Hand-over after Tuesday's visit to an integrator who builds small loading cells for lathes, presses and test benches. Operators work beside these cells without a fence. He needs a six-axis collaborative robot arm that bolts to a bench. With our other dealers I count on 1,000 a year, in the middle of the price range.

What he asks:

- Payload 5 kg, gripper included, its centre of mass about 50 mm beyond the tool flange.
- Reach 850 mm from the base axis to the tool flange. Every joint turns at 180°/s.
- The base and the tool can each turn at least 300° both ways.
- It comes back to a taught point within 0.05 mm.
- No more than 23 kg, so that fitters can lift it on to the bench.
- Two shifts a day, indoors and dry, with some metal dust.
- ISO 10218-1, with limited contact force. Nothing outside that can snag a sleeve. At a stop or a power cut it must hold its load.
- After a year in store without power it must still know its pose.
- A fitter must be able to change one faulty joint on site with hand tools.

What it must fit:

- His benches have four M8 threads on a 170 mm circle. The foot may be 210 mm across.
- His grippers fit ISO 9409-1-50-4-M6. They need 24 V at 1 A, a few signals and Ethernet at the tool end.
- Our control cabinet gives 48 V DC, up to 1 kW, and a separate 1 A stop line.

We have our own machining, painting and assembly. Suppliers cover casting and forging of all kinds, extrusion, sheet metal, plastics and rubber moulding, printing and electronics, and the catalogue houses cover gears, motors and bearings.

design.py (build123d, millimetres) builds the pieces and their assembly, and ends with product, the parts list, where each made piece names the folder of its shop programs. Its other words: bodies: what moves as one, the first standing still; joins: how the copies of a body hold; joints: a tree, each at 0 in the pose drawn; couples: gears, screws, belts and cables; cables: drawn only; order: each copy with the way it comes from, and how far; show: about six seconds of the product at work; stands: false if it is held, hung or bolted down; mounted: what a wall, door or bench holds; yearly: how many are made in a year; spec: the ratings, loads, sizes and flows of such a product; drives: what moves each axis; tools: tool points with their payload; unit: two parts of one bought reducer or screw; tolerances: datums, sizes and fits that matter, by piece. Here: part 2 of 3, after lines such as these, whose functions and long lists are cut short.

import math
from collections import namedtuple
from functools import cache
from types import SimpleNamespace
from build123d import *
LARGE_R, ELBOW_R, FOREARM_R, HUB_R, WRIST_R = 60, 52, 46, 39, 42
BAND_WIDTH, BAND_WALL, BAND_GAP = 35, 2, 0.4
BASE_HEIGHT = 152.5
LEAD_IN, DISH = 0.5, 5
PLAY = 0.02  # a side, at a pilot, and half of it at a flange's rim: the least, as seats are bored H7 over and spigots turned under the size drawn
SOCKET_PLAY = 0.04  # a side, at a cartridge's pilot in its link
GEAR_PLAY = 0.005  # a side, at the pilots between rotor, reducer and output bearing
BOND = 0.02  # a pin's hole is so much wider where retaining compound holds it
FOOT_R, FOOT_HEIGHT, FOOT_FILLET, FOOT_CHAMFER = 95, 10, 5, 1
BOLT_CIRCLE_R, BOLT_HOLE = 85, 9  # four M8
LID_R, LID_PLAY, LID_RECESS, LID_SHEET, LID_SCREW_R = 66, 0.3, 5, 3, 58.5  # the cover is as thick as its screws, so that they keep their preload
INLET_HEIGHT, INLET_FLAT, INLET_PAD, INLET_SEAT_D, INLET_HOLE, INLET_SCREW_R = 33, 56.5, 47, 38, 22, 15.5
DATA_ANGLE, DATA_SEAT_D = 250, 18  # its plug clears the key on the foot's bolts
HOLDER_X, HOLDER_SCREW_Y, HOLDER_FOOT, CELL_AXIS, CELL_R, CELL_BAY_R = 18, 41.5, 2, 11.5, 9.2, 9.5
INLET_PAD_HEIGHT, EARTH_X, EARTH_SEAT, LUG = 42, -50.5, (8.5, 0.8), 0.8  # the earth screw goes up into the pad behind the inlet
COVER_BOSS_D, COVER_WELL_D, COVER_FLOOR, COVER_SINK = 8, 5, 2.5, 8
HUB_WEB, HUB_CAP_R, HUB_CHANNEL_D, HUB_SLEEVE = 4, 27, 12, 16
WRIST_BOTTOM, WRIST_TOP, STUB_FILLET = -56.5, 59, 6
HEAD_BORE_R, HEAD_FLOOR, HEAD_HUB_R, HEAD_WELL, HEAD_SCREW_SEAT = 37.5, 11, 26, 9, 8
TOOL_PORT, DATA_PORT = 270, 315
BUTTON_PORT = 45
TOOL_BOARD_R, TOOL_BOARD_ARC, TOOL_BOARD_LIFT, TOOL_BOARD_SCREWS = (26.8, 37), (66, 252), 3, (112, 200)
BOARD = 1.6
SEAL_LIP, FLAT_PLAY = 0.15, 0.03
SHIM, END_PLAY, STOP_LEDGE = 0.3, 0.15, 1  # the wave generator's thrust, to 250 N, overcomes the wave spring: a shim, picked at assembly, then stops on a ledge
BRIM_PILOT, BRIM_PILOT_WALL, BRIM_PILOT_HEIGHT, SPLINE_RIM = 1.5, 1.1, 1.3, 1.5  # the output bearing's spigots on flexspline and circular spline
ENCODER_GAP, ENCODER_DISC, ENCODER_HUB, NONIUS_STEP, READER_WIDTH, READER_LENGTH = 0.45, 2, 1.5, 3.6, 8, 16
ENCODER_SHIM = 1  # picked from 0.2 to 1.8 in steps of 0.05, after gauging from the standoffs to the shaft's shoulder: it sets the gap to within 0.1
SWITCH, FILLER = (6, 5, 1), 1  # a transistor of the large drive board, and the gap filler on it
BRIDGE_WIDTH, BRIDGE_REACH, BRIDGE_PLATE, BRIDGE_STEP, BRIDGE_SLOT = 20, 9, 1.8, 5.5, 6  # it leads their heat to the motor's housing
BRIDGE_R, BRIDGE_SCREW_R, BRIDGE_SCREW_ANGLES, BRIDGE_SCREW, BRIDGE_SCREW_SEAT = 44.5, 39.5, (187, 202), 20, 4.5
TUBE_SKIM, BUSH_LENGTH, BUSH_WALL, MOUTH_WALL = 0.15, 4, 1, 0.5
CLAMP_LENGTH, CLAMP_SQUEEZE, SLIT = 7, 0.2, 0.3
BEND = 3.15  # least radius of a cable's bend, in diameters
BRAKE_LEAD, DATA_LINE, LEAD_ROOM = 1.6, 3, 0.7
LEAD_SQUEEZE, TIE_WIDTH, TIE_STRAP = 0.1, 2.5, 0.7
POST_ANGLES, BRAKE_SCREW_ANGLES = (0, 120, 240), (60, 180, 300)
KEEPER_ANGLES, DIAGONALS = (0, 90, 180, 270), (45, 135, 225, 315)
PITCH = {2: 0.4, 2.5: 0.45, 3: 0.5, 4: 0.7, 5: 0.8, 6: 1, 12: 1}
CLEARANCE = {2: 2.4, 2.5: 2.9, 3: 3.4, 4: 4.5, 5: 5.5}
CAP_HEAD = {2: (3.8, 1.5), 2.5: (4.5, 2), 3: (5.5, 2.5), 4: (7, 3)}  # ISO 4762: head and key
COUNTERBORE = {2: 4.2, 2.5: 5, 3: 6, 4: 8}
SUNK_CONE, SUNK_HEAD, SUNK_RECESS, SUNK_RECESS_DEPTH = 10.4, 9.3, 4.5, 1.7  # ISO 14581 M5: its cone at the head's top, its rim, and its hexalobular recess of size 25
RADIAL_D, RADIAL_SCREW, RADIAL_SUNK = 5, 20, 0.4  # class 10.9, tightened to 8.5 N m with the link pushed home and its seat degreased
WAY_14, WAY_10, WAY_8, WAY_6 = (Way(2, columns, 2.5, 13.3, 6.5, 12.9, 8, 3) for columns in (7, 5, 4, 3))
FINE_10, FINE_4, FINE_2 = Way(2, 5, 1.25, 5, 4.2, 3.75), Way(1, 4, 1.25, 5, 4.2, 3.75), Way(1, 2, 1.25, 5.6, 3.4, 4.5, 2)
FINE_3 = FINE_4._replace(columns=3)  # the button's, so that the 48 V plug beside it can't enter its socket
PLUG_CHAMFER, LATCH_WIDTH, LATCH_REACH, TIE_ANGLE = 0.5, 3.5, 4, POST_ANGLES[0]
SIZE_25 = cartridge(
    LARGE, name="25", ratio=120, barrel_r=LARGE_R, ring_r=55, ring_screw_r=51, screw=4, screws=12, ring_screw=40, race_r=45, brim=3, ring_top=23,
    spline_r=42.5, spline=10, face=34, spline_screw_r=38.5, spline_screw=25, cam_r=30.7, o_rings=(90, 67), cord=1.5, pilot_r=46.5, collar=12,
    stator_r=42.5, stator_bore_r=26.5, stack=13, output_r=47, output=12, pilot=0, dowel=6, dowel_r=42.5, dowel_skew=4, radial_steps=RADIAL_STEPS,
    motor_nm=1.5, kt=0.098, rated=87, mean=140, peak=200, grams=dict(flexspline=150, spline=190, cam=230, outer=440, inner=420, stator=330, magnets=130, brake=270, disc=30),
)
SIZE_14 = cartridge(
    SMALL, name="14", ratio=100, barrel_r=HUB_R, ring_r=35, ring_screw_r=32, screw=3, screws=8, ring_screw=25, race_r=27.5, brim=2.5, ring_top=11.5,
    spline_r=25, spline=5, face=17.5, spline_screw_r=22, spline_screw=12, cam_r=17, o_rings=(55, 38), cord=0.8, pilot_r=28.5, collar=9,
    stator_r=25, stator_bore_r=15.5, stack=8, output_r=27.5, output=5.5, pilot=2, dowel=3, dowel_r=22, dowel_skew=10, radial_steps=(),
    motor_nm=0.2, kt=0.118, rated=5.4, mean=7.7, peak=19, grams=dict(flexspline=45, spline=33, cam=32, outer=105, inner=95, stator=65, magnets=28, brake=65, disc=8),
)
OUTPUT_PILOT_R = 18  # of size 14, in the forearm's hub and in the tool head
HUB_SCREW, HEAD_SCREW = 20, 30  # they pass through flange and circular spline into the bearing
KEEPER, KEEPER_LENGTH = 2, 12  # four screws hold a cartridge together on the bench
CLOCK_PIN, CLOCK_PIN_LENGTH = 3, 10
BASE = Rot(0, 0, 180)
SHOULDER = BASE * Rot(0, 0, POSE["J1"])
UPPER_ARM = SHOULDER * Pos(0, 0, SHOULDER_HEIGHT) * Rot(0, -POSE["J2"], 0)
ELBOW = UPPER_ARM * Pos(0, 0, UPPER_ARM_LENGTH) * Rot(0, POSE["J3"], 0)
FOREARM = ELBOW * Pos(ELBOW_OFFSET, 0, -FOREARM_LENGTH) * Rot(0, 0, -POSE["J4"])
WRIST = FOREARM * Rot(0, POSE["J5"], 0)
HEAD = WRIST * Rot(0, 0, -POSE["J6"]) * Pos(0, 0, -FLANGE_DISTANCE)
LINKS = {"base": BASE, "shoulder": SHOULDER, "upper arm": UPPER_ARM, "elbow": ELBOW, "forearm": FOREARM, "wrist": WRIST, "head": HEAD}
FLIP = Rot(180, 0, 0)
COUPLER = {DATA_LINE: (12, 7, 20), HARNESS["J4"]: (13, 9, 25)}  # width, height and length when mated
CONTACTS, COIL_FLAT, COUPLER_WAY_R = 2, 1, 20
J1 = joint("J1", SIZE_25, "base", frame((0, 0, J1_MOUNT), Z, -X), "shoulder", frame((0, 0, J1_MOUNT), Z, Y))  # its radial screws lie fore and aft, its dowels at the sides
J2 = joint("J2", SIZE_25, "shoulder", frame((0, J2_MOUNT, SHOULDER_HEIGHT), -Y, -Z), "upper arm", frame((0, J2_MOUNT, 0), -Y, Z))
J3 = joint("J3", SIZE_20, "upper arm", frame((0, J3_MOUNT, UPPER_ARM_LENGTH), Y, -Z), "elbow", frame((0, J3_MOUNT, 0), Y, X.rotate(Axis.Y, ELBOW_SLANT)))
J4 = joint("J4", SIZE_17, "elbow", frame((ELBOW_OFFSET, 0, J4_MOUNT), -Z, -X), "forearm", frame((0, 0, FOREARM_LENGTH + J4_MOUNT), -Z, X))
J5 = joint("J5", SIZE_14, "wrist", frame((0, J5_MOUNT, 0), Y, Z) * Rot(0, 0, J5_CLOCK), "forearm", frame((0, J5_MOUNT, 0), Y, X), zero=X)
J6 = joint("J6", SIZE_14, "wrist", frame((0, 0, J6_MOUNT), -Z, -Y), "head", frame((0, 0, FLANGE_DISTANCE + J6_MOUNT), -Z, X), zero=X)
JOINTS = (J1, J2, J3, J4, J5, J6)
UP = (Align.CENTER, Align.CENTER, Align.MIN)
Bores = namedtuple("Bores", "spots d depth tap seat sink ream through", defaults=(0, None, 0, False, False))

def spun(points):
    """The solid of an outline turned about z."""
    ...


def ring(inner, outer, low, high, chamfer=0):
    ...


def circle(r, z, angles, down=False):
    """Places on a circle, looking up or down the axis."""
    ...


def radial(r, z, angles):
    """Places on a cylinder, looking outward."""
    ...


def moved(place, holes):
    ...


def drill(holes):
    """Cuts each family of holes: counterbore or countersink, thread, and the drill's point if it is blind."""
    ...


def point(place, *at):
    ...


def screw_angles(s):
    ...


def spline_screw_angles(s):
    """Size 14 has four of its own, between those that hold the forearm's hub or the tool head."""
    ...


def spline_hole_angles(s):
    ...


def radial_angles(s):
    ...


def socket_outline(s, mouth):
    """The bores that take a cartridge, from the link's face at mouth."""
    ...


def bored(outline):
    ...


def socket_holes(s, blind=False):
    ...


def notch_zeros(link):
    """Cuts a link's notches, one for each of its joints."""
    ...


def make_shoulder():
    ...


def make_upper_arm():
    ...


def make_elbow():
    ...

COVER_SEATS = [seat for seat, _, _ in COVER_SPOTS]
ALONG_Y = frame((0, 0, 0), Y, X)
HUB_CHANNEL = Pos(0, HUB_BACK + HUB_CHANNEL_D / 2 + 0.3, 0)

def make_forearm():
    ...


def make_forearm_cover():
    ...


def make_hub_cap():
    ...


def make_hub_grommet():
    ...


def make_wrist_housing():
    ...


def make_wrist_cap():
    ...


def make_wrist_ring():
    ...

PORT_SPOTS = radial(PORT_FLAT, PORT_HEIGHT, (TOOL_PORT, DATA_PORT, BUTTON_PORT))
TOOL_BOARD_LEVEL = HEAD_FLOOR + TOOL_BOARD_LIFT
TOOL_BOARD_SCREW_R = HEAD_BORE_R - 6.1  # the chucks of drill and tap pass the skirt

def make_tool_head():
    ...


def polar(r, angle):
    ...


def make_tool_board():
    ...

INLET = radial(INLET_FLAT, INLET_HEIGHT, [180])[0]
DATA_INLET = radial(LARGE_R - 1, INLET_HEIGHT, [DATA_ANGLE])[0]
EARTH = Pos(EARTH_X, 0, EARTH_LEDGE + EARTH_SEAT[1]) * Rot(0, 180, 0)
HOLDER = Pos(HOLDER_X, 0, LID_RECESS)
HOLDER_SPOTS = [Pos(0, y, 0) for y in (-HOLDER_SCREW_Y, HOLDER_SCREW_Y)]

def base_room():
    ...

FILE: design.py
def base_foot_holes():
    return [Bores(circle(BOLT_CIRCLE_R, 0, DIAGONALS, down=True), BOLT_HOLE, FOOT_HEIGHT, through=True), Bores(circle(LID_SCREW_R, LID_RECESS, DIAGONALS, down=True), 3, 6.8, 5.8)]


def earth_holes():
    return [Bores([EARTH * Pos(0, 0, EARTH_SEAT[1])], 3, 8.3, 7, seat=EARTH_SEAT)]


def base_side_holes():
    flat, wall = LARGE_R - INLET_FLAT, INLET_FLAT - INLET_PAD
    return [
        Bores([INLET * Pos(0, 0, flat)], INLET_HOLE, flat + wall, seat=(INLET_SEAT_D, flat), through=True),
        Bores([INLET * spot for spot in circle(INLET_SCREW_R, 0, DIAGONALS)], 3, wall, wall, through=True),
        Bores([DATA_INLET * Pos(0, 0, 1)], 12, 6, 6, seat=(DATA_SEAT_D, 1), through=True),
    ]


def make_base():
    with BuildPart() as base:
        add(spun([(0, 0), (FOOT_R, 0, LEAD_IN), (FOOT_R, FOOT_HEIGHT, FOOT_CHAMFER), (LARGE_R, FOOT_HEIGHT), (LARGE_R, BASE_HEIGHT), (0, BASE_HEIGHT)]))
        fillet(base.edges().filter_by(lambda e: e.geom_type == GeomType.CIRCLE and abs(e.radius - LARGE_R) < 0.01).sort_by(Axis.Z)[0], FOOT_FILLET)
        add(bored([(LID_R + LEAD_IN, 0), (LID_R, LEAD_IN), (LID_R, LID_RECESS)]), mode=Mode.SUBTRACT)
        add(base_room(), mode=Mode.SUBTRACT)
        add(J1.seat * bored(socket_outline(SIZE_25, SIZE_25.link_face)), mode=Mode.SUBTRACT)
        drill(moved(J1.seat, socket_holes(SIZE_25)) + base_foot_holes() + earth_holes() + base_side_holes())
        notch_zeros("base")
    return base.part


def lid_holes():
    return [Bores([Pos(HOLDER_X, 0, LID_SHEET) * spot for spot in HOLDER_SPOTS], 2, LID_SHEET, LID_SHEET, through=True)]


def make_bottom_cover():
    with BuildPart() as lid:
        with BuildSketch():
            Circle(LID_R - LID_PLAY)
            with PolarLocations(LID_SCREW_R, len(DIAGONALS), DIAGONALS[0]):
                Circle(CLEARANCE[3] / 2, mode=Mode.SUBTRACT)
        extrude(amount=LID_SHEET)
        drill(lid_holes())
    return lid.part


# ---------------------------------------------------------------- made pieces of a cartridge
def housing_outline(s):
    bore, body, front, pilot = s.bearing_d / 2, s.stator_r + 2.5, -s.plate, s.pilot_r - SOCKET_PLAY
    seat, stop, pocket = s.stator_rear + s.overhang, s.shim_back - END_PLAY, s.rear_bearing - s.spring
    return [
        (bore - 3.5, s.boss_end), (s.boss_r - PLAY, s.boss_end, LEAD_IN), (s.boss_r - PLAY, s.cup_back), (body, s.cup_back, s.cup_chamfer), (body, s.shoulder - 8), (pilot, s.shoulder - 7),
        (pilot, s.shoulder), (s.ring_r, s.shoulder, 0.3), (s.ring_r, front, 0.3), (s.stator_r, front, LEAD_IN), (s.stator_r, seat), (s.stator_r - 1, seat), (s.stator_r - 1, s.cup_floor),
        (bore, s.cup_floor, LEAD_IN), (bore, stop), (bore - STOP_LEDGE, stop), (bore - STOP_LEDGE, pocket), (bore - 3.5, pocket),
    ]


def lead_angle(s, name):
    """Where the lead of the motor or the brake comes up, in line with its plug."""
    berth = s.ports[name]
    return -berth.facing - math.degrees(math.asin(berth.across / s.lead_r))


def lead_place(s):
    """Of the hole in the housing's floor that the motor's lead passes."""
    return circle(s.lead_r, s.cup_back, [lead_angle(s, "motor")])[0]


def housing_holes(s):
    bridge = [Bores(circle(BRIDGE_SCREW_R, s.cup_back, [-angle for angle in BRIDGE_SCREW_ANGLES], down=True), 3, s.floor, s.floor, through=True)] if s is SIZE_25 else []
    return [
        Bores(circle(s.ring_screw_r, s.shoulder, screw_angles(s), down=True), CLEARANCE[s.screw], s.flange, through=True),
        Bores(circle(s.ring_screw_r, s.shoulder, KEEPER_ANGLES, down=True), CLEARANCE[KEEPER], s.flange, seat=(COUNTERBORE[KEEPER], KEEPER + 0.2), through=True),
        Bores(circle(s.ring_screw_r, s.shoulder, [s.pitch], down=True), CLOCK_PIN + BOND, s.flange, ream=True, through=True),
        Bores(circle(s.post_r, s.cup_back, BRAKE_SCREW_ANGLES, down=True), s.post_screw, s.floor, s.floor, through=True),
        Bores([lead_place(s) * FLIP], s.lead_hole, s.floor, through=True), *bridge,
    ]


def make_motor_housing(s):
    with BuildPart() as housing:
        add(spun(housing_outline(s)))
        drill(housing_holes(s))
    return housing.part


def plate_outline(s):
    bore, seal, pilot, nose = s.bearing_d / 2, s.seal_d / 2, s.race_r - 1.5 - GEAR_PLAY, s.bearing_d / 2 + 1.8
    return [
        (bore, s.front_bearing, LEAD_IN), (s.stator_r - GEAR_PLAY, s.front_bearing, LEAD_IN), (s.stator_r - GEAR_PLAY, -s.plate), (s.ring_r, -s.plate, 0.3), (s.ring_r, 0, 0.3), (pilot, 0), (pilot, 1, 0.3),
        (nose, 1), (nose, s.nose, LEAD_IN), (s.journal_d / 2 + 1, s.nose), (s.journal_d / 2 + 1, s.nose - 1), (seal, s.nose - 1), (seal, s.front_bearing + s.bearing_width, 0.3), (bore, s.front_bearing + s.bearing_width),
    ]


def plate_holes(s):
    return [
        Bores(circle(s.ring_screw_r, 0, screw_angles(s)), CLEARANCE[s.screw], s.plate, through=True),
        Bores(circle(s.ring_screw_r, 0, KEEPER_ANGLES), CLEARANCE[KEEPER], s.plate, through=True),
        Bores(circle(s.ring_screw_r, 0, [s.pitch]), CLOCK_PIN, s.plate, ream=True, through=True),
    ]


def make_front_plate(s):
    with BuildPart() as plate:
        add(spun(plate_outline(s)))
        drill(plate_holes(s))
    return plate.part


def shaft_outline(s):
    bore, end, seat, journal, rotor, front = s.shaft_bore / 2, s.end_d / 2 - 0.01, s.seat_d / 2 - 0.015, s.journal_d / 2 + 0.005, s.rotor_d / 2 - 0.02, s.face + s.seal_width
    return [
        (bore, s.shaft_back), (end, s.shaft_back, 0.3), (end, s.encoder_seat), (seat, s.encoder_seat, 0.3), (seat, s.boss_end), (journal, s.boss_end, 0.3), (journal, s.cup_floor),
        (rotor, s.cup_floor), (rotor, s.magnet_back - 2), (rotor + 1.5, s.magnet_back - 2), (rotor + 1.5, s.magnet_back), (rotor, s.magnet_back), (rotor, s.front_bearing, 0.3),
        (journal, s.front_bearing), (journal, s.teeth - 1, 0.3), (seat, s.teeth - 1), (seat, s.face - 0.5, 0.3), (end, s.face - 0.5), (end, front, 0.4), (bore, front),
    ]


def shaft_flats(s):
    """From and to, for the brake disc and for the wave generator."""
    return (s.encoder_seat, s.disc_back + s.disc + 1), (s.teeth - 1, s.face - 0.5)


def make_rotor_shaft(s):
    with BuildPart() as shaft:
        add(spun(shaft_outline(s)))
        for low, high in shaft_flats(s):
            with Locations(*circle(s.flats / 2 - FLAT_PLAY, low, (0, 180))):
                Box(3, s.seat_d, high - low, align=(Align.MIN, Align.CENTER, Align.MIN), mode=Mode.SUBTRACT)
    return shaft.part


def flange_outline(s):
    rim, tube, seal, back, front = s.output_r - PLAY / 2, s.tube_seat_r + 0.025, s.end_seal_d / 2, s.face - 2.5, s.mouth
    pilot = [(OUTPUT_PILOT_R - PLAY, s.output_front), (OUTPUT_PILOT_R - PLAY, front, LEAD_IN)] if s.pilot else []
    return [
        (s.spline_r, back, LEAD_IN), (rim, back, 0.3), (rim, s.output_front, LEAD_IN), *pilot, (s.tube_bore / 2, front, LEAD_IN), (s.tube_bore / 2, s.tube_front), (tube, s.tube_front),
        (tube, s.face + s.seal_width + 0.4, 0.3), (seal - 2, s.face + s.seal_width + 0.4), (seal - 2, s.face + s.seal_width), (seal, s.face + s.seal_width), (seal, s.face, 0.3), (s.spline_r, s.face),
    ]


def spline_screw_seat(s):
    return s.output_front - s.screw - 0.5


def flange_holes(s):
    seat = (COUNTERBORE[s.screw], s.output_front - spline_screw_seat(s))
    passing = [Bores(circle(s.spline_screw_r, s.output_front, screw_angles(s)), CLEARANCE[s.screw], s.output, through=True)] if s.pilot else []
    return [
        Bores(circle(s.spline_screw_r, s.output_front, spline_screw_angles(s)), CLEARANCE[s.screw], s.output, seat=seat, through=True), *passing,
        Bores(circle(s.dowel_r, s.output_front, s.dowel_angles), s.dowel + BOND, min(s.dowel + 2.5, s.output), ream=True, through=s.output <= s.dowel + 2.5),
    ]


def flange_radial_holes(s):
    if not s.radial_steps:
        return []
    grip = RADIAL_SCREW + RADIAL_SUNK - (s.barrel_r - BAND_WALL - s.output_r)
    tapped = math.ceil(grip + 1.5 * PITCH[RADIAL_D])
    return [Bores(radial(s.output_r, s.radial_level, radial_angles(s)), RADIAL_D, tapped + 2, tapped)]


def make_output_flange(s):
    with BuildPart() as flange:
        add(spun(flange_outline(s)))
        drill(flange_holes(s) + flange_radial_holes(s))
    return flange.part


def tube_outline(s):
    """Drawn tube, skimmed at one end for the output flange, and at the other for the bush that steadies it."""
    bore, seat, drawn, front_seat = s.tube_bore / 2, s.tube_seat_r, s.tube_d / 2, s.face + s.seal_width
    return [(bore, s.tube_back, 0.3), (seat, s.tube_back, 0.3), (seat, s.shaft_back), (drawn, s.shaft_back + 0.5), (drawn, front_seat - 0.5), (seat, front_seat), (seat, s.tube_front, 0.3), (bore, s.tube_front)]


def make_cable_tube(s):
    with BuildPart() as tube:
        add(spun(tube_outline(s)))
    return tube.part


def drive_ports(s):
    """Each connector of a drive board: its kind and its place."""
    return {name: (b.way, Rot(0, 0, b.facing) * Pos(b.along, b.across, BOARD)) for name, b in s.ports.items()}


def lead_notch(s, name, d):
    """The inner end of the notch through which a lead bends from the board's underside toward its plug."""
    berth, r = s.ports[name], BEND * d
    corner, clear = math.sqrt(s.lead_r**2 - berth.across**2), math.sqrt((r - d / 2) ** 2 - (r - berth.way.height / 2) ** 2)
    return Rot(0, 0, berth.facing) * Pos(corner - r + clear + d / 2, berth.across, 0)


def drive_board_outline(s):
    with BuildSketch() as outline:
        Circle(s.board_r)
        if s.board_flat:
            with Locations((-s.board_r, 0)):
                Rectangle(2 * s.board_flat, 2 * s.board_r, mode=Mode.SUBTRACT)
        Circle(s.board_bore_r, mode=Mode.SUBTRACT)
        with Locations(*[polar(s.post_r, angle) for angle in POST_ANGLES]):
            Circle(s.post_screw / 2 + 0.1, mode=Mode.SUBTRACT)
        for name, d in (("motor", s.lead_d), ("brake", BRAKE_LEAD)):
            with Locations(lead_notch(s, name, d) * Pos(10, 0, 0)):
                SlotCenterToCenter(20, d + 2 * LEAD_ROOM, mode=Mode.SUBTRACT)
    return outline.sketch


def make_drive_board(s):
    with BuildPart() as board:
        extrude(drive_board_outline(s), amount=BOARD)
    return board.part


def motor_pins(s):
    """On the board's underside, in the middle of the motor socket's pins; x is the way that the socket faces."""
    w, place = drive_ports(s)["motor"]
    return place * Pos(w.pitch / 2 - w.pins, 0, -BOARD)


def switch_places(s):
    """The high and the low switch of each phase, behind and before the motor's pins."""
    return [motor_pins(s) * Pos(side * s.switch_step, row * s.switch_pitch, 0) for row in (-1, 0, 1) for side in (-1, 1)]


def bridge_levels(s):
    """Under the board: the bridge's top, the underside of its fingers and of its step, and its foot on the motor's housing."""
    top = -SWITCH[2] - FILLER
    return top, top - BRIDGE_PLATE, top - BRIDGE_STEP, s.board_level - s.cup_back


def bridge_radii(s):
    """Its step clears the encoder ring, and its foot the brake."""
    return s.encoder_r + 1.5, s.brake_r + 0.5


def bridge_holes(s):
    top, *_, foot = bridge_levels(s)
    return [Bores(circle(BRIDGE_SCREW_R, top, BRIDGE_SCREW_ANGLES), CLEARANCE[3], top - foot, seat=(COUNTERBORE[3], BRIDGE_SCREW_SEAT), through=True)]


def make_heat_bridge(s=SIZE_25):
    """Two fingers reach in between encoder ring and switches, either side of the motor's pins."""
    top, fingers, step, foot = bridge_levels(s)
    with BuildPart() as bridge:
        with BuildSketch(Plane.XY.offset(foot)):
            with Locations(motor_pins(s) * Pos(0, -BRIDGE_REACH, 0)):
                Rectangle(BRIDGE_WIDTH, BRIDGE_R, align=(Align.CENTER, Align.MIN))
                SlotCenterToCenter(2 * (BRIDGE_REACH + s.switch_pitch + 1), BRIDGE_SLOT, rotation=90, mode=Mode.SUBTRACT)
            Circle(BRIDGE_R, mode=Mode.INTERSECT)
        extrude(amount=top - foot)
        add([ring(0, r, foot, level) for r, level in zip(bridge_radii(s), (fingers, step))], mode=Mode.SUBTRACT)
        drill(bridge_holes(s))
    return bridge.part


# ---------------------------------------------------------------- bought pieces of a cartridge
def double_d(s, low, high, play=0):
    with BuildPart() as hole:
        with BuildSketch(Plane.XY.offset(low)):
            Circle(s.seat_d / 2 + play)
            Rectangle(s.flats + 2 * play, 2 * s.seat_d, mode=Mode.INTERSECT)
        extrude(amount=high - low)
    return hole.part


def o_ring_places(s):
    """Radius and level of the rings in the flexspline's brim and in the circular spline."""
    return [((bore + s.cord) / 2, z) for bore, z in zip(s.o_rings, (0.4 * s.cord, s.face - 0.4 * s.cord))]


def o_ring_groove(s, k):
    r, z = o_ring_places(s)[k]
    return ring(r - 0.65 * s.cord, r + 0.65 * s.cord, z - 0.4 * s.cord, z + 0.4 * s.cord)


def make_o_ring(s, k):
    with BuildPart() as part:
        Torus(o_ring_places(s)[k][0], s.cord / 2)
    return part.part


def make_flexspline(s):
    r, hub, pilot = s.cam_r + 0.05, s.race_r - 1.5, s.race_r + BRIM_PILOT - GEAR_PLAY
    with BuildPart() as part:
        add(spun([(hub, 0), (s.ring_r, 0), (s.ring_r, s.brim), (hub, s.brim), (hub - 1, 2.1), (r + 0.5, 2.1), (r + 0.5, s.teeth), (r + 1.1, s.teeth), (r + 1.1, s.face - 0.5), (r, s.face - 0.5), (r, 1.6), (hub, 1.6)]))
        add(spun([(pilot - BRIM_PILOT_WALL, s.brim), (pilot, s.brim), (pilot, s.brim + BRIM_PILOT_HEIGHT, 0.3), (pilot - BRIM_PILOT_WALL, s.brim + BRIM_PILOT_HEIGHT)]))
        add(o_ring_groove(s, 0), mode=Mode.SUBTRACT)
        drill([Bores(circle(s.ring_screw_r, s.brim, screw_angles(s)), CLEARANCE[s.screw], s.brim, through=True), Bores(circle(s.ring_screw_r, s.brim, KEEPER_ANGLES), CLEARANCE[KEEPER], s.brim, through=True)])
    return part.part


def make_circular_spline(s):
    with BuildPart() as part:
        add(spun([(s.cam_r + 1.3, s.teeth), (s.spline_r - GEAR_PLAY, s.teeth, 0.2), (s.spline_r - GEAR_PLAY, s.face, 0.3), (s.cam_r + 1.3, s.face)]))
        add(o_ring_groove(s, 1), mode=Mode.SUBTRACT)
        drill([Bores(circle(s.spline_screw_r, s.face, spline_hole_angles(s)), CLEARANCE[s.screw], s.spline, through=True)])
    return part.part


def make_wave_generator(s):
    """The oval cam with its flexible ball bearing, drawn round, as is the flexspline"""
    low, high, balls = s.teeth - 1, s.face - 1, s.cam_r * 0.86
    with BuildPart() as part:
        add(ring(0, s.cam_r, low, high, 0.3))
        add([ring(balls - 1.5, balls + 1.5, z, z + 1) for z in (low, high - 1)], mode=Mode.SUBTRACT)
        add(double_d(s, low, high), mode=Mode.SUBTRACT)
    return part.part


def raceway(s, gap):
    middle, half = (s.brim + s.ring_top) / 2, (s.ring_top - s.brim) / 8
    return [(s.race_r + gap, middle - half), (s.race_r + gap + half, middle), (s.race_r + gap, middle + half)]


def keeper_holes(s):
    return [Bores(circle(s.ring_screw_r, s.brim, KEEPER_ANGLES, down=True), KEEPER, 7.5, 7)]


def make_outer_ring(s):
    """Its recess centres it on the flexspline's brim."""
    recess, floor = s.race_r + BRIM_PILOT, s.brim + BRIM_PILOT_HEIGHT + 0.2
    with BuildPart() as part:
        add(spun([(recess, s.brim, 0.2), (recess, floor), (s.race_r + 0.03, floor), *raceway(s, 0.03), (s.race_r + 0.03, s.ring_top), (s.ring_r, s.ring_top, 0.3), (s.ring_r, s.brim)]))
        drill([Bores(circle(s.ring_screw_r, s.ring_top, screw_angles(s)), CLEARANCE[s.screw], s.ring_top - s.brim, through=True), *keeper_holes(s)])
    return part.part


def inner_ring_holes(s):
    depth = min(s.teeth - s.brim - 2, 11)
    return [Bores(circle(s.spline_screw_r, s.teeth, spline_hole_angles(s)), s.screw, depth + 0.3, depth)]


def make_inner_ring(s):
    """Its rim centres the circular spline. The crossed rollers are drawn as a ridge"""
    rim = s.teeth + SPLINE_RIM
    with BuildPart() as part:
        add(spun([(s.cam_r + 2, s.brim + 0.5), (s.race_r, s.brim + 0.5), *raceway(s, 0), (s.race_r, rim), (s.spline_r, rim, 0.3), (s.spline_r, s.teeth), (s.cam_r + 2, s.teeth)]))
        drill(inner_ring_holes(s))
    return part.part


def make_stator(s):
    """The laminated stack, and the end turns of its twelve coils."""
    low, high, inner, outer = s.stator_rear + s.overhang, s.stator_front - s.overhang, s.stator_bore_r + 0.8, s.stator_r - 1.8
    with BuildPart() as part:
        add(ring(s.stator_bore_r, s.stator_r - 0.025, low, high, 0.3))
        with BuildSketch(Plane.XY.offset(s.stator_rear)):
            Circle(outer)
            Circle(inner, mode=Mode.SUBTRACT)
            with PolarLocations((inner + outer) / 2, 12, lead_angle(s, "motor") + 15):
                Rectangle(outer - inner + 2, 1.2, mode=Mode.SUBTRACT)
        extrude(amount=s.stator_length)
    return part.part


def make_magnet_ring(s):
    with BuildPart() as part:
        add(ring(s.rotor_d / 2, s.stator_bore_r - 0.5, s.magnet_back, s.magnet_back + s.stack + 2, 0.3))
    return part.part


def ball_track(s, gap):
    """Where the rings of a ball bearing meet; the balls are drawn as a ridge"""
    r, middle, ball = s.journal_d / 2 + 0.16 * (s.bearing_d - s.journal_d) + gap, s.bearing_width / 2, s.bearing_width / 5
    return [(r, 0), (r, middle - ball), (r + ball, middle - ball / 2), (r + ball, middle + ball / 2), (r, middle + ball), (r, s.bearing_width)]


def make_bearing_inner(s):
    with BuildPart() as part:
        add(spun([(s.journal_d / 2, 0), *ball_track(s, 0), (s.journal_d / 2, s.bearing_width)]))
    return part.part


def make_bearing_outer(s):
    with BuildPart() as part:
        add(spun([(s.bearing_d / 2, 0, 0.3), *ball_track(s, 0.04), (s.bearing_d / 2, s.bearing_width, 0.3)]))
    return part.part


def make_wave_spring(s):
    """Drawn at its free height, 0.3 more than its room."""
    r, strip, high = s.bearing_d / 2 - STOP_LEDGE - 0.2, 0.3, s.spring - SHIM + 0.3
    crests = [(r * (k - 3) * 0.4, (high - strip) * (k % 2) - 0.15) for k in range(7)]
    with BuildPart() as part:
        with BuildSketch(Plane.XZ):
            Polygon(*crests, *[(x, z + strip) for x, z in reversed(crests)], align=None)
        extrude(amount=r + 1, both=True)
        add(ring(r - 2.1, r, -1, high + 1), mode=Mode.INTERSECT)
    return part.part


def make_shim(s):
    with BuildPart() as part:
        add(ring(s.bearing_d / 2 - 2.5, s.bearing_d / 2 - 0.25, 0, SHIM))
    return part.part


def make_cable_bush(s):
    """A flanged plain bearing in the drive board, in which the cable tube's free end turns."""
    bore, body, flange = s.tube_d / 2, s.board_bore_r - 0.05, s.board_bore_r + BUSH_WALL
    with BuildPart() as part:
        add(spun([(bore, BUSH_WALL - BUSH_LENGTH, 0.3), (body, BUSH_WALL - BUSH_LENGTH, 0.2), (body, 0), (flange, 0), (flange, BUSH_WALL), (bore, BUSH_WALL, 0.5)]))
    return part.part


def make_tube_mouth(s):
    """A nylon end bush, whose rounded lip keeps the cables off the tube's rear edge."""
    wall, lip = s.tube_bore / 2 + 0.03, s.tube_seat_r - 0.1
    with BuildPart() as part:
        add(spun([(wall - MOUTH_WALL, -BUSH_LENGTH, 0.2), (wall, -BUSH_LENGTH, 0.2), (wall, 0), (lip, 0), (lip, 1.5), (wall - MOUTH_WALL, 1.5)]))
        fillet(part.edges().group_by(Axis.Z)[-1].sort_by(SortBy.RADIUS)[0], 1)
    return part.part


def lanes(j):
    """Where harness and Ethernet line lie across the cable tube, with equal webs beside and between them."""
    r, web = j.size.tube_bore / 2, (j.size.tube_bore - j.harness - DATA_LINE) / 3
    return {"harness": (j.harness, web + j.harness / 2 - r), "data": (DATA_LINE, r - web - DATA_LINE / 2)}


def make_cable_clamp(j):
    """Wrapped round both cables and pressed into the tube, it ends their twist before the next plug or coupler."""
    r = j.size.tube_bore / 2 + CLAMP_SQUEEZE
    with BuildPart() as clamp:
        add(ring(0, r, 0, CLAMP_LENGTH, 0.3))
        with BuildSketch():
            for d, x in lanes(j).values():
                with Locations((x, 0)):
                    Circle(d / 2)
                with Locations((x + math.copysign(r / 2, x), 0)):
                    Rectangle(r, SLIT)
        extrude(amount=CLAMP_LENGTH, mode=Mode.SUBTRACT)
    return clamp.part


def make_lead_grommet(s):
    with BuildPart() as part:
        add(ring(s.lead_d / 2, s.lead_hole / 2 + LEAD_SQUEEZE, 0, s.floor))
    return part.part


def tie_reach(s):
    """From the screw that holds the tie to the line of the outlet plug."""
    outlet = s.ports["outlet"]
    return outlet.across - polar(s.post_r, TIE_ANGLE - outlet.facing)[1]


def make_cable_tie(j):
    """Its eye lies under a screw of the board. One loop takes the pull and twist off the outlet plug, the other holds the Ethernet line."""
    s, reach = j.size, tie_reach(j.size)
    loops = ((j.harness, s.ports["outlet"].way.height / 2), (DATA_LINE, s.tie_height))
    with BuildPart() as tie:
        with BuildSketch(Plane.YZ):
            Rectangle(reach, TIE_STRAP, align=(Align.MIN, Align.MIN))
            with Locations((reach, 0)):
                Rectangle(DATA_LINE, s.tie_height, align=(Align.CENTER, Align.MIN))
            for d, height in loops:
                with Locations((reach, height)):
                    Circle(d / 2 + TIE_STRAP)
                    Circle(d / 2, mode=Mode.SUBTRACT)
            Rectangle(4 * reach, TIE_STRAP, align=(Align.CENTER, Align.MAX), mode=Mode.SUBTRACT)
        extrude(amount=TIE_WIDTH / 2, both=True)
        Cylinder(s.post_screw + 0.5, TIE_STRAP, align=UP)
        Cylinder(CLEARANCE[s.post_screw] / 2, TIE_STRAP, align=UP, mode=Mode.SUBTRACT)
    return tie.part


def make_lip_seal(shaft_d, outer_d, width):
    inner, outer = shaft_d / 2 - SEAL_LIP, outer_d / 2
    with BuildPart() as part:
        add(spun([(inner + 0.6, 0), (outer, 0, 0.2), (outer, width), (outer - 0.9, width), (outer - 0.9, 1), (inner + 1.3, 1), (inner + 1, width - 0.5), (inner, width - 0.8), (inner, width - 1.4)]))
    return part.part


def brake_post_holes(s):
    return [Bores(circle(s.post_r, s.brake_back, POST_ANGLES, down=True), s.post_screw, 2 * s.post_screw + 1.5, 2 * s.post_screw + 1)]


def brake_screw_seat(s):
    return s.cup_floor - 0.3 - s.brake_screw


def make_brake(s):
    """Coil body, armature and end plate, with a groove for each lead."""
    slot = s.disc_back + s.disc
    with BuildPart() as part:
        add(spun([
            (s.boss_r, s.cup_back, 0.3), (s.brake_r, s.cup_back, 0.3), (s.brake_r, slot + s.armature + 0.2), (s.brake_r - 0.6, slot + s.armature + 0.2), (s.brake_r - 0.6, s.disc_back), (s.brake_r, s.disc_back), (s.brake_r, s.brake_back),
            (s.brake_bore_r, s.brake_back), (s.brake_bore_r, s.disc_back), (s.disc_r + 0.5, s.disc_back), (s.disc_r + 0.5, slot), (s.boss_r, slot),
        ]))
        for name, d, top in (("motor", s.lead_d, s.cup_back), ("brake", BRAKE_LEAD, s.brake_lead)):
            with BuildSketch(Plane.XY.offset(s.brake_back)):
                with Locations(*circle(s.lead_r + 5, 0, [lead_angle(s, name)])):
                    SlotCenterToCenter(10, d + 2 * LEAD_ROOM)
            extrude(amount=top - s.brake_back, mode=Mode.SUBTRACT)
        seat = (COUNTERBORE[s.post_screw], brake_screw_seat(s) - s.brake_back)
        drill([Bores(circle(s.post_r, s.brake_back, BRAKE_SCREW_ANGLES, down=True), CLEARANCE[s.post_screw], s.cup_back - s.brake_back, seat=seat, through=True), *brake_post_holes(s)])
    return part.part


def make_brake_disc(s):
    with BuildPart() as part:
        add(ring(0, s.disc_r, s.disc_back + 0.1, s.disc_back + s.disc - 0.1))
        add(double_d(s, s.disc_back, s.disc_back + s.disc, PLAY), mode=Mode.SUBTRACT)
    return part.part


def make_motor_encoder_ring(s):
    """A steel hub, its face magnetised in a master track and a nonius track."""
    bore, hub, back, seat = s.end_d / 2 + 0.015, s.end_d / 2 + ENCODER_HUB, s.track + ENCODER_DISC, s.encoder_seat - ENCODER_SHIM
    with BuildPart() as part:
        add(spun([(bore, seat, 0.2), (hub, seat), (hub, back), (s.encoder_r, back), (s.encoder_r, s.track), (bore, s.track)]))
    return part.part


def make_encoder_shim(s):  # DIN 988
    with BuildPart() as part:
        add(ring(s.end_d / 2 + 0.05, s.encoder_shim_d / 2, s.encoder_seat - ENCODER_SHIM, s.encoder_seat))
    return part.part


def reader_place(s):
    """Of the read head, on the board's underside."""
    return circle(s.reader_r, 0, [s.reader_angle], down=True)[0]


def make_read_head(s):
    """A small board with half holes at both ends, and its chips under a cap. It lifts them toward the ring, so that the ring clears all else."""
    with BuildPart() as part:
        Box(READER_WIDTH, READER_LENGTH, s.reader - 1.1, align=UP)
        Box(READER_WIDTH - 1, READER_LENGTH - 3, s.reader, align=UP)
    return part.part


def make_power_switch():
    with BuildPart() as part:
        Box(*SWITCH, align=UP)
    return part.part


def filler_places(s):
    return [motor_pins(s) * Pos(side * s.switch_step, 0, -SWITCH[2]) * FLIP for side in (-1, 1)]

def make_gap_filler(s):
    """A bead that the board squeezes flat before it cures, so it takes up the sizes' scatter without force."""
    with BuildPart() as part:
        Box(SWITCH[0] - 0.5, 2 * s.switch_pitch + SWITCH[1], FILLER, align=UP)
    return part.part


def standoff_stud(s):
    return 2 * s.post_screw - 1


def make_standoff(s):
    with BuildPart() as part:
        with BuildSketch():
            RegularPolygon((s.post_screw + 2) / 2, 6, major_radius=False)
        extrude(amount=s.post)
        add(ring(0, s.post_screw / 2, -standoff_stud(s), 0))
        add(ring(0, s.post_screw / 2, 1, s.post), mode=Mode.SUBTRACT)
    return part.part


def way_width(w):
    return round((w.columns - 1) * w.pitch + min(w.pitch + 2, 4), 2)


def plug_nose(w):
    """The part of a plug that enters its socket, with the key that sets its way round."""
    with BuildPart() as nose:
        with BuildSketch(Plane.YZ):
            with Locations((0, w.height / 2)):
                Rectangle(way_width(w) - 1.6, w.height - 1.6)
            with Locations((way_width(w) / 2 - 0.8, w.height - 0.8)):
                Rectangle(1.4, 1.4, mode=Mode.SUBTRACT)
        extrude(amount=-0.6 * w.depth)
    return nose.part


def make_socket(w):
    """Its mouth is at the origin and looks along x."""
    with BuildPart() as part:
        Box(w.depth, way_width(w), w.height, align=(Align.MAX, Align.CENTER, Align.MIN))
        add(plug_nose(w), mode=Mode.SUBTRACT)
    return part.part


def make_plug(w):
    """Its latch is drawn without the hook"""
    with BuildPart() as part:
        with Locations((0, 0, w.height / 2)):
            Box(w.grip, way_width(w) - 0.6, w.height - 0.6, align=(Align.MIN, Align.CENTER, Align.CENTER))
        chamfer(part.edges().filter_by(Axis.X), PLUG_CHAMFER)
        add(plug_nose(w))
        if w.latch:
            with Locations((0, 0, w.height + w.latch)):
                Box(2 * LATCH_REACH, LATCH_WIDTH, w.latch / 2, align=(Align.CENTER, Align.CENTER, Align.MAX))
                Box(1.5, LATCH_WIDTH, w.latch + 1, align=(Align.MIN, Align.CENTER, Align.MAX))
    return part.part


TOOL_PORTS = {name: (w, Rot(0, 0, angle) * Pos(30.5, 0, BOARD) * Rot(0, 0, 180)) for name, w, angle in (("tool", FINE_10, TOOL_PORT - 180), ("inlet", FINE_4, DATA_PORT - 180), ("button", FINE_3, BUTTON_PORT + 180))}
TOOL_BOARD = HEAD * Pos(0, 0, TOOL_BOARD_LEVEL)


# ---------------------------------------------------------------- fasteners and fittings
def key_socket(key, top, depth):
    with BuildPart() as socket:
        with BuildSketch(Plane.XY.offset(top)):
            RegularPolygon(key / 2, 6, major_radius=False)
        extrude(amount=-depth)
    return socket.part


@cache
def make_cap_screw(d, length):
    head, key = CAP_HEAD[d]
    with BuildPart() as screw:
        add(spun([(0, -length), (d / 2, -length, 0.12 * d), (d / 2, 0), (head / 2, 0), (head / 2, d, 0.1 * d), (0, d)]))
        add(key_socket(key, d, 0.55 * d), mode=Mode.SUBTRACT)
    return screw.part


@cache
def make_radial_screw():
    r, rim = RADIAL_D / 2, SUNK_HEAD / 2
    with BuildPart() as screw:
        add(spun([(0, -RADIAL_SCREW), (r, -RADIAL_SCREW, 0.1 * RADIAL_D), (r, r - SUNK_CONE / 2), (rim, rim - SUNK_CONE / 2), (rim, 0), (0, 0)]))
        with BuildSketch():
            Circle(SUNK_RECESS / 2)
            with PolarLocations(0.55 * SUNK_RECESS, 6):
                Circle(0.19 * SUNK_RECESS, mode=Mode.SUBTRACT)
        extrude(amount=-SUNK_RECESS_DEPTH, mode=Mode.SUBTRACT)
    return screw.part


@cache
def make_button_screw(length):  # ISO 7380 M3
    with BuildPart() as screw:
        add(spun([(0, -length), (1.5, -length, 0.36), (1.5, 0), (2.85, 0), (2.85, 0.25), (2.55, 0.7), (2, 1.25), (1.2, 1.65), (0, 1.65)]))
        add(key_socket(2, 1.65, 1.05), mode=Mode.SUBTRACT)
    return screw.part


@cache
def make_dowel(d, length):
    with BuildPart() as pin:
        add(ring(0, d / 2, 0, length, 0.1 * d))
    return pin.part


def make_coupler(d):
    """An in-line socket and plug, mated and latched. Both housings go on after their leads are threaded."""
    width, height, length = COUPLER[d]
    with BuildPart() as coupler:
        Box(width, height, length)
        chamfer(coupler.edges(), PLUG_CHAMFER)
        with Locations((0, height / 2, 0)):
            Box(LATCH_WIDTH, WAY_6.latch, 2 * LATCH_REACH, align=(Align.CENTER, Align.MIN, Align.CENTER))
        add([ring(0, d / 2, CONTACTS, length), ring(0, d / 2, -length, -CONTACTS)], mode=Mode.SUBTRACT)
    return coupler.part


def make_spacer():
    with BuildPart() as spacer:
        add(ring(1.1, 2, 0, TOOL_BOARD_LIFT))
    return spacer.part


def make_round_socket(pins):
    """M12 circular socket to IEC 61076, screwed in from the front."""
    with BuildPart() as socket:
        add(spun([(0, -7), (5, -7), (5, -5), (6, -5), (6, 0), (7, 0), (7, 1.5, 0.3), (5.8, 1.5), (5.8, 6.5, 0.5), (4.6, 6.5), (4.6, 2), (4, 2), (4, 5.5), (0, 5.5)]))
        with BuildSketch(Plane.XY.offset(5.5)):
            with PolarLocations(2.9, 8):
                Circle(0.45)
            if pins > 8:
                with PolarLocations(1.2, pins - 8):
                    Circle(0.45)
        extrude(amount=-3, mode=Mode.SUBTRACT)
    return socket.part


def make_button():
    with BuildPart() as button:
        add(spun([(0, -9), (4, -9), (4, -5), (6, -5), (6, 0), (7, 0), (7, 1.2, 0.5), (4.8, 1.2), (4.8, 0.7), (4, 0.7), (4, 1.6, 0.3), (0, 1.6)]))
    return button.part


def make_inlet():
    with BuildPart() as socket:
        add(spun([(0, -14), (10.8, -14, 0.5), (10.8, 0), (18.5, 0), (18.5, 3, 0.5), (10, 3), (10, 16, 0.5), (0, 16)]))
        drill([Bores(circle(INLET_SCREW_R, 3, DIAGONALS), CLEARANCE[3], 3, through=True)])
    return socket.part


def make_inlet_plug():
    """The arm cable's locking plug: shell, latch, grip ribs and gland nut."""
    with BuildPart() as plug:
        add(spun([(10, 5), (14, 5, 0.8), (14, 34), (11, 46), (10, 46), (10, 50), (0, 50), (0, 16), (10, 16)]))
        with BuildSketch(Plane.XY.offset(50)):
            RegularPolygon(11, 6, major_radius=False)
        extrude(amount=11)
        add(spun([(0, 61), (11, 61), (10.3, 66), (7.5, 70), (5, 70), (5, 64), (0, 64)]))
        with Locations(*circle(13.5, 10, (60, 120, 240, 300))):
            Box(2.4, 2, 22, align=UP)
        with Locations((-14.5, 0, 12)):
            Box(5, 10, 14, align=UP)
    return plug.part


def make_cell():  # 18650
    with BuildPart() as cell:
        add(spun([(0, 0), (CELL_R, 0, 0.4), (CELL_R, 63.8, 0.4), (3.3, 63.8), (3.3, 65), (0, 65)]))
    return cell.part


def make_cell_holder():
    with BuildPart() as holder:
        Box(21, 75, 16, align=UP)
        Box(10, 2 * HOLDER_SCREW_Y + 8, HOLDER_FOOT, align=UP)
        with Locations((0, 0, CELL_AXIS + CELL_BAY_R - CELL_R)):
            Cylinder(CELL_BAY_R, 65, rotation=(90, 0, 0), mode=Mode.SUBTRACT)
        drill([Bores([spot * Pos(0, 0, HOLDER_FOOT) for spot in HOLDER_SPOTS], CLEARANCE[2], HOLDER_FOOT, through=True)])
    return holder.part


def make_earth_lug():
    with BuildPart() as lug:
        add(ring(1.6, 3.2, 0, LUG))
        with Locations((-3, 0, 0)):
            Box(4, 3, LUG, align=(Align.MAX, Align.CENTER, Align.MIN))
        with Locations((-9, 0, 1.8)):
            Cylinder(1.8, 6, rotation=(0, 90, 0))
    return lug.part


# ---------------------------------------------------------------- placing
BOARD_SCREW = 6
Port = namedtuple("Port", "owner name way place")
SOCKETS = [Port(j.name, name, w, j.board * place) for j in JOINTS for name, (w, place) in drive_ports(j.size).items()]
SOCKETS += [Port("head", name, w, TOOL_BOARD * place) for name, (w, place) in TOOL_PORTS.items()]
PLUGS = [p for p in SOCKETS if (p.owner, p.name) != ("J2", "battery")]


def sized(s):
    return [j for j in JOINTS if j.size is s]


def related(s):
    return [j for j in JOINTS if j.size.family == s.family]


def housed(joints, piece, *spots):
    return [j.at * spot * piece for j in joints for spot in spots or [Pos()]]


def driven(joints, piece, *spots):
    return [j.out * spot * piece for j in joints for spot in spots or [Pos()]]


def on_boards(joints, piece, *spots):
    return [j.board * spot * piece for j in joints for spot in spots]


def on_ports(ports, w, piece):
    return [p.place * piece for p in ports if p.way == w]


def on_post(j, angle, above=0):
    """On the drive board, over one of its standoffs."""
    return j.board * Pos(*polar(j.size.post_r, angle), BOARD + above) * Rot(0, 0, j.size.ports["outlet"].facing)


def in_tube(j):
    """The place of a cable clamp, in the tube's front end and flush with the flange, whose edge it covers."""
    return j.board * Rot(0, 0, j.lane) * Pos(0, 0, j.size.board_level - j.size.mouth)


def dowel_length(s):
    return 2 * s.dowel + 2


# ---------------------------------------------------------------- cables
Cable, Coupler = namedtuple("Cable", "d finish route"), namedtuple("Coupler", "d link place")
Corner = namedtuple("Corner", "body at radius coupled", defaults=(0, False))
PLUG_AT = {(p.owner, p.name): p for p in SOCKETS}


def corners(body, place, *points):
    return [Corner(body, Vector(point(place, *p))) for p in points]


def in_link(link, *points):
    return corners(link, LINKS[link], *points)


def over_board(j, *points):
    return corners(j.link, j.board, *points)


def from_plug(j, name, reach=None):
    """The tail of a plug, and a corner straight behind it."""
    p = PLUG_AT[getattr(j, "name", j), name]
    return corners(getattr(j, "link", j), p.place, *[(p.way.grip + run, 0, p.way.height / 2) for run in ((0, reach) if reach else (0,))])


def into_plug(j, name, reach=None):
    return from_plug(j, name, reach)[::-1]


def through_tube(j, line, behind, ahead):
    """In its lane, from a corner behind the board to one ahead of the flange. It twists between the board's tie and the tube's clamp."""
    s, (x, y) = j.size, polar(lanes(j)[line][1], j.lane)
    return over_board(j, (x, y, behind)) + corners(j.driven, j.board, (x, y, s.board_level - s.mouth - ahead))


def through_tie(j, outer, inner):
    """The Ethernet line in the upper loop of a board's tie, from the board's rim inward."""
    return corners(j.link, on_post(j, TIE_ANGLE), *[(x, tie_reach(j.size), j.size.tie_height) for x in (outer, -inner)])


def coil(j, start, turns, first, last, shift=0):
    """Loose turns over a drive board, from a first to a last radius and height. They lengthen the stretch that twists."""
    quarters, found = round(4 * abs(turns)), []
    for k in range(quarters):
        r, z = (a + (b - a) * k / (quarters - 1) for a, b in zip(first, last))
        x, y = polar(r * math.sqrt(2), start + math.copysign(90, turns) * k)
        found += [corner._replace(radius=r - COIL_FLAT / 2) for corner in over_board(j, (x + shift, y, z))]
    return found


def coupled(stretch):
    """A coupler lies in the middle of the straight run that leads to this stretch."""
    return [stretch[0]._replace(coupled=True), *stretch[1:]]


def cable(d, finish, *stretches):
    return Cable(d, finish, [corner for stretch in stretches for corner in stretch])


def coupler_between(c, start, end):
    return Coupler(c.d, end.body, Plane(origin=(start.at + end.at) / 2, z_dir=end.at - start.at).location)


def lengths(c):
    """The routes of a cable from plug to plug: it is parted at each of its couplers."""
    routes = [[c.route[0]]]
    for start, end in zip(c.route, c.route[1:]):
        if end.coupled:
            before, after = corners(end.body, coupler_between(c, start, end).place, (0, 0, -CONTACTS), (0, 0, CONTACTS))
            routes[-1].append(before)
            routes.append([after])
        routes[-1].append(end)
    return routes


def laid(d, finish, route):
    """From corner to corner, each rounded to its coil's radius or else to the least that the cable bears."""
    runs = [(b.at - a.at).normalized() for a, b in zip(route, route[1:])]
    through = [(route[0].body, route[0].at, runs[0])]
    for corner, before, after in zip(route[1:], runs, runs[1:]):
        turn, r = math.radians(before.get_angle(after)), max(corner.radius, BEND * d)
        inward, steps = (after - before * math.cos(turn)).normalized(), math.ceil(turn / 0.8)
        start = corner.at - before * (r * math.tan(turn / 2))
        for a in (turn * k / steps for k in range(steps + 1)):
            through.append((corner.body, start + (before * math.sin(a) + inward * (1 - math.cos(a))) * r, before * math.cos(a) + inward * math.sin(a)))
    through.append((route[-1].body, route[-1].at, runs[-1]))
    return {"d": d, "finish": finish, "through": [[body, [round(v, 2) for v in at], [round(v, 3) for v in along]] for body, at, along in through]}


def joint_lead(j, name, d, finish, start):
    s = j.size
    at = polar(s.lead_r, -lead_angle(s, name))
    return cable(d, finish, over_board(j, (*at, s.board_level - start), (*at, BOARD + s.ports[name].way.height / 2)), into_plug(j, name))


def joint_leads(j):
    return [joint_lead(j, "motor", j.size.lead_d, "orange rubber", j.size.stator_rear), joint_lead(j, "brake", BRAKE_LEAD, "blue rubber", j.size.brake_lead)]


# Rails:
#   48 V, 21 A, fused in the control box: by the inlet socket, along the harness from drive board to drive board and on to the tool board.
#     Three pins of 8 A carry it to J3. Where the harness gets thinner it stands behind fuses: two pins with 8 A each to J4, one with 8 A to J5 and J6, one with 1 A to the tool board.
#     The box's braking resistor stays on the arm's side of its contactor; each board has a suppressor for what the cable's length adds.
#   Stop, 48 V, 1 A: on a fuse and a stop contact of its own in the box. It feeds all brakes and gate drivers, and no motor can feed it.
#     The stop button opens both rails. Without any program each brake's coil is cut and runs down against 37 V, so the brake bites within 20 ms.
#     A capacitor keeps the gate drivers alive for 45 ms or more: the bridges brake the motors until then, and are off within 0.3 s.
#   12 V, 0.6 A (gate drivers) from the stop rail; 5 V, 0.3 A from the 48 V, and 3.3 V from that: converters on each drive board.
#   Backup, 3.7 V, 0.2 mA: the cell in the base, behind its protection circuit, feeds only the six turn counters, for about two years. The J1 board charges it at 0.1 A, if its thermistor allows.
#     Each board has a store of 47 mF, which keeps its count for 12 to 40 minutes while a joint or the cell is unplugged.
#   24 V, 1 A (tool socket) and 3.3 V, 0.3 A: step-down converters on the tool board.
#   The harness also carries the RS-485 pair. J5, which is turned round, is fed through its outlet and feeds J6 through its inlet.
# Motors: each on the three half bridges of its own drive board, by its orange lead, which also holds the two cores of the winding's thermistor. An amplifier at each shunt reads both ways.
#   At peak torque J1 and J2 take 23.5 A (four pins of 8 A a phase, read to 33 A), J3 10.3 A and J4 7.8 A (two pins, read to 16 A), J5 and J6 2.9 A (one pin of 3 A, read to 4 A).
#   A second thermistor lies beside the switches. Those of J1 and J2 lie on a heat bridge to the motor's housing.
# Brakes: each between the stop rail and the two low-side switches of its drive board, by its blue lead, 0.1 A; they close without current.
# Encoders: a nonius ring on each rotor, read without leads by a head under the drive board, which gives the angle and counts the turns.
#   A lost count is set anew with a key in the joint's zero notches: they find the rotor's turn, and the ring's stored angle gives the rest.
# Lit button and tool socket: by their own leads to the tool board. Ethernet: from the base's data socket to the head's, with a coupler near the open end of each link up to the forearm.
# Earth: from the inlet socket to a screw of its own in the base. There is no fan: each stator is bonded into a cup that is screwed to its link.
# Harness and Ethernet line are rated for 360 degrees of twist a metre. From tie to clamp each has 1000 at J1, J4 and J6, 370 at J2, and 345 at J3 and J5.
# Between a clamp and the next board they are 150 longer than drawn: so a coupler is mated outside its link, and a joint can be drawn out and unplugged
cables = [lead for j in JOINTS for lead in joint_leads(j)] + [
    cable(J1.harness, "black rubber", corners("base", BASE * INLET, (0, 0, -14), (0, 0, -59)), over_board(J1, (12, 36, 14), (46, 6, 17)), into_plug(J1, "inlet", 9.5)),
    cable(
        J1.harness, "black rubber", from_plug(J1, "outlet", 31.5), coil(J1, -60, -2.75, (47.5, 5.5), (48.5, 23)), over_board(J1, (40, 39, 47)), through_tube(J1, "harness", 52, 19.5),
        over_board(J2, (105, -5, -69)), into_plug(J2, "inlet", 27),
    ),
    cable(
        J2.harness, "black rubber", from_plug(J2, "outlet", 19), over_board(J2, (131, 4, -54), (84, -31, -67), (59, -19, -6), (42, -6, 4)), through_tube(J2, "harness", 21.5, 25),
        in_link("upper arm", (-10, -48, 66), (-9, -35, 260), (-25, -78, 346)), into_plug(J3, "inlet", 16.5),
    ),
    cable(
        J3.harness, "black rubber", from_plug(J3, "outlet", 43), coil(J3, -55, -0.75, (32, 15.5), (31.5, 16.5), 8), over_board(J3, (53, 35, 28)), through_tube(J3, "harness", 33, 16),
        over_board(J4, (85, -35, 24), (53, -10, 15)), into_plug(J4, "inlet", 8),
    ),
    cable(
        J4.harness, "black rubber", from_plug(J4, "outlet", 27.5), coil(J4, -65, -4.25, (32, 14), (29.5, 31.5), 12), over_board(J4, (-12, -23, 35)), through_tube(J4, "harness", 43, 5),
        coupled(in_link("forearm", (-15, 9, 226), (2, 21, 179), (1, 86, 98), (2, 106, 56))), through_tube(J5, "harness", 1, 10.5)[::-1],
        in_link("wrist", (-15, -17, 33)), coil(J6, 55, 1, (22.5, 29.5), (24, 35), -7), in_link("wrist", (41, -9, 37)), into_plug(J5, "outlet", 16.5),
    ),
    cable(J5.harness, "black rubber", from_plug(J5, "inlet", 13), in_link("wrist", (31, -4, 21), (7, -32, 13)), into_plug(J6, "inlet", 5)),
    cable(
        J6.harness, "black rubber", from_plug(J6, "outlet", 18), over_board(J6, (24, -24, 32)), coil(J6, -90, -4.5, (31, 44.5), (25.5, 63)), over_board(J6, (-1, 33, 61)), through_tube(J6, "harness", 61.5, 6.5),
        in_link("head", (-8, 9, 13)), into_plug("head", "inlet", 7),
    ),
    cable(
        DATA_LINE, "green rubber", corners("base", BASE * DATA_INLET, (0, 0, -7), (0, 0, -11)), coupled(over_board(J1, (5, -3, 33))),
        through_tie(J1, 9, 7.5)[::-1], coil(J1, -50, -3, (43.5, 9), (43.5, 25.5)), over_board(J1, (42, -17, 30)), through_tube(J1, "data", 26, 29.5),
        over_board(J2, (80, 22, -30)), coupled(over_board(J2, (45, 28, -10), (22, 28, 12))),
        through_tie(J2, 4.5, 5.5)[::-1], over_board(J2, (75, -27, -18), (115, 27, -90), (35, 1, 10)), through_tube(J2, "data", 23.5, 11),
        in_link("upper arm", (8, -45, 65), (8, -47, 264), (9, -63, 309)), coupled(in_link("upper arm", (5, -83, 349))),
        through_tie(J3, 8, 37), coil(J3, 180, 1, (27, 15.5), (26.5, 22), 10), over_board(J3, (-15, 23, 27)), through_tube(J3, "data", 29.5, 9.5),
        over_board(J4, (95, -37, 38)), coupled(over_board(J4, (57, -14, 27))),
        through_tie(J4, 18.5, 36.5), coil(J4, 180, 5, (27, 17), (25, 34.5), 12), over_board(J4, (-14, 18, 35)), through_tube(J4, "data", 34.5, 6.5),
        coupled(in_link("forearm", (20, -3, 222), (-3, 18, 180), (-4, 86, 97), (-2, 106, 52))),
        through_tube(J5, "data", 6, 8.5)[::-1], in_link("wrist", (-41, -9, 33)), coil(J6, 25, 1, (20.5, 20), (18.5, 31.5), 3), in_link("wrist", (28, -29, 24)), through_tie(J5, 11.5, 7.5),
        in_link("wrist", (0, 6, 8), (10, -3, 13)),
        through_tie(J6, 12, 9.5)[::-1], over_board(J6, (26, -20, 34)), coil(J6, -100, -5, (28.5, 40.5), (23, 58.5)), over_board(J6, (-6, -35, 59)), through_tube(J6, "data", 56.5, 18),
        in_link("head", (13, -12, 15)), corners("head", HEAD * PORT_SPOTS[1], (0, 0, -19), (0, 0, -7)),
    ),
    cable(3, "grey rubber", corners("head", HEAD * PORT_SPOTS[0], (0, 0, -7), (0, 0, -13)), in_link("head", (-2, -14, 14), (-8, -2, 16)), into_plug("head", "tool", 12)),
    cable(2, "grey rubber", corners("head", HEAD * PORT_SPOTS[2], (0, 0, -9), (0, 0, -14)), in_link("head", (8, 0, 18), (0, -7, 18)), into_plug("head", "button", 6)),
    cable(2.5, "red rubber", corners("base", BASE * HOLDER, (0, 35, 16), (0, 35, 24)), over_board(J1, (-14, 32, 29)), into_plug(J1, "battery", 7.5)),
    cable(2.5, "yellow rubber", corners("base", BASE * INLET, (5, -6, -14), (5, -6, -26)), corners("base", BASE * EARTH, (-21, 0, 1.8), (-12, 0, 1.8))),
]
COUPLERS = [coupler_between(c, start, end) for c in cables for start, end in zip(c.route, c.route[1:]) if end.coupled]


if __name__ == "__main__":
    assembly = Compound(children=[
        BASE * make_base(),  # Base-1
        SHOULDER * make_shoulder(),  # Shoulder-1
        UPPER_ARM * make_upper_arm(),  # Upper arm-1
        ELBOW * make_elbow(),  # Elbow-1
        FOREARM * make_forearm(),  # Forearm-1
        FOREARM * make_forearm_cover(),  # Forearm cover-1
        FOREARM * make_hub_cap(),  # Hub cap-1
        FOREARM * HUB_CHANNEL * Pos(0, 0, HUB_CAP_R - 1) * make_hub_grommet(),  # Hub grommet-1
        WRIST * make_wrist_housing(),  # Wrist housing-1
        WRIST * Pos(0, 0, WRIST_TOP) * make_wrist_cap(),  # Wrist cap-1
        WRIST * ALONG_Y * make_wrist_ring(),  # Wrist ring-1
        HEAD * make_tool_head(),  # Tool head-1
        *[FOREARM * seat * Pos(0, 0, COVER_FLOOR) * make_cap_screw(2.5, 8) for seat in COVER_SEATS],  # Cover screw
        BASE * Pos(0, 0, LID_RECESS - LID_SHEET) * make_bottom_cover(),  # Bottom cover-1
        *[BASE * spot * make_button_screw(8) for spot in circle(LID_SCREW_R, LID_RECESS - LID_SHEET, DIAGONALS, down=True)],  # Bottom screw
        BASE * HOLDER * make_cell_holder(),  # Cell holder-1
        BASE * HOLDER * Pos(0, 32.5, CELL_AXIS) * Rot(90, 0, 0) * make_cell(),  # Backup cell-1
        *[BASE * HOLDER * spot * Pos(0, 0, HOLDER_FOOT) * make_cap_screw(2, 6) for spot in HOLDER_SPOTS],  # Holder screw
        BASE * EARTH * make_earth_lug(),  # Earth lug-1
        BASE * EARTH * Pos(0, 0, LUG) * make_button_screw(6),  # Earth screw-1
        BASE * INLET * make_inlet(),  # Inlet socket-1
        BASE * INLET * make_inlet_plug(),  # Inlet plug-1
        *[BASE * INLET * spot * make_button_screw(10) for spot in circle(INLET_SCREW_R, 3, DIAGONALS)],  # Inlet screw
        *[place * make_round_socket(8) for place in (BASE * DATA_INLET, HEAD * PORT_SPOTS[1])],  # Data socket
        HEAD * PORT_SPOTS[0] * make_round_socket(12),  # Tool socket-1
        HEAD * PORT_SPOTS[2] * make_button(),  # Lit button-1
        TOOL_BOARD * make_tool_board(),  # Tool board-1
        *[HEAD * spot * make_spacer() for spot in circle(TOOL_BOARD_SCREW_R, HEAD_FLOOR, TOOL_BOARD_SCREWS)],  # Tool board spacer
        *[TOOL_BOARD * spot * make_cap_screw(2, 8) for spot in circle(TOOL_BOARD_SCREW_R, BOARD, TOOL_BOARD_SCREWS)],  # Tool board screw
        *[HEAD * spot * make_cap_screw(3, HEAD_SCREW) for spot in circle(SIZE_14.spline_screw_r, HEAD_SCREW_SEAT, screw_angles(SIZE_14), down=True)],  # Head screw
        *[J5.out * spot * make_cap_screw(3, HUB_SCREW) for spot in circle(SIZE_14.spline_screw_r, SIZE_14.output_front + HUB_WEB, screw_angles(SIZE_14))],  # Hub screw
        *housed(sized(SIZE_25), make_motor_housing(SIZE_25)),  # Motor housing 25
        *housed(sized(SIZE_25), make_front_plate(SIZE_25)),  # Front plate 25
        *housed(sized(SIZE_25), make_stator(SIZE_25)),  # Stator 25
        *housed(sized(SIZE_25), make_magnet_ring(SIZE_25)),  # Magnet ring 25
        *housed(sized(SIZE_25), make_rotor_shaft(SIZE_25)),  # Rotor shaft 25
        *housed(sized(SIZE_25), make_wave_generator(SIZE_25)),  # Wave generator 25
        *housed(sized(SIZE_25), make_flexspline(SIZE_25)),  # Flexspline 25
        *housed(sized(SIZE_25), make_outer_ring(SIZE_25)),  # Roller bearing outer ring 25
        *housed(sized(SIZE_25), make_o_ring(SIZE_25, 0), Pos(0, 0, o_ring_places(SIZE_25)[0][1])),  # Brim O-ring 25
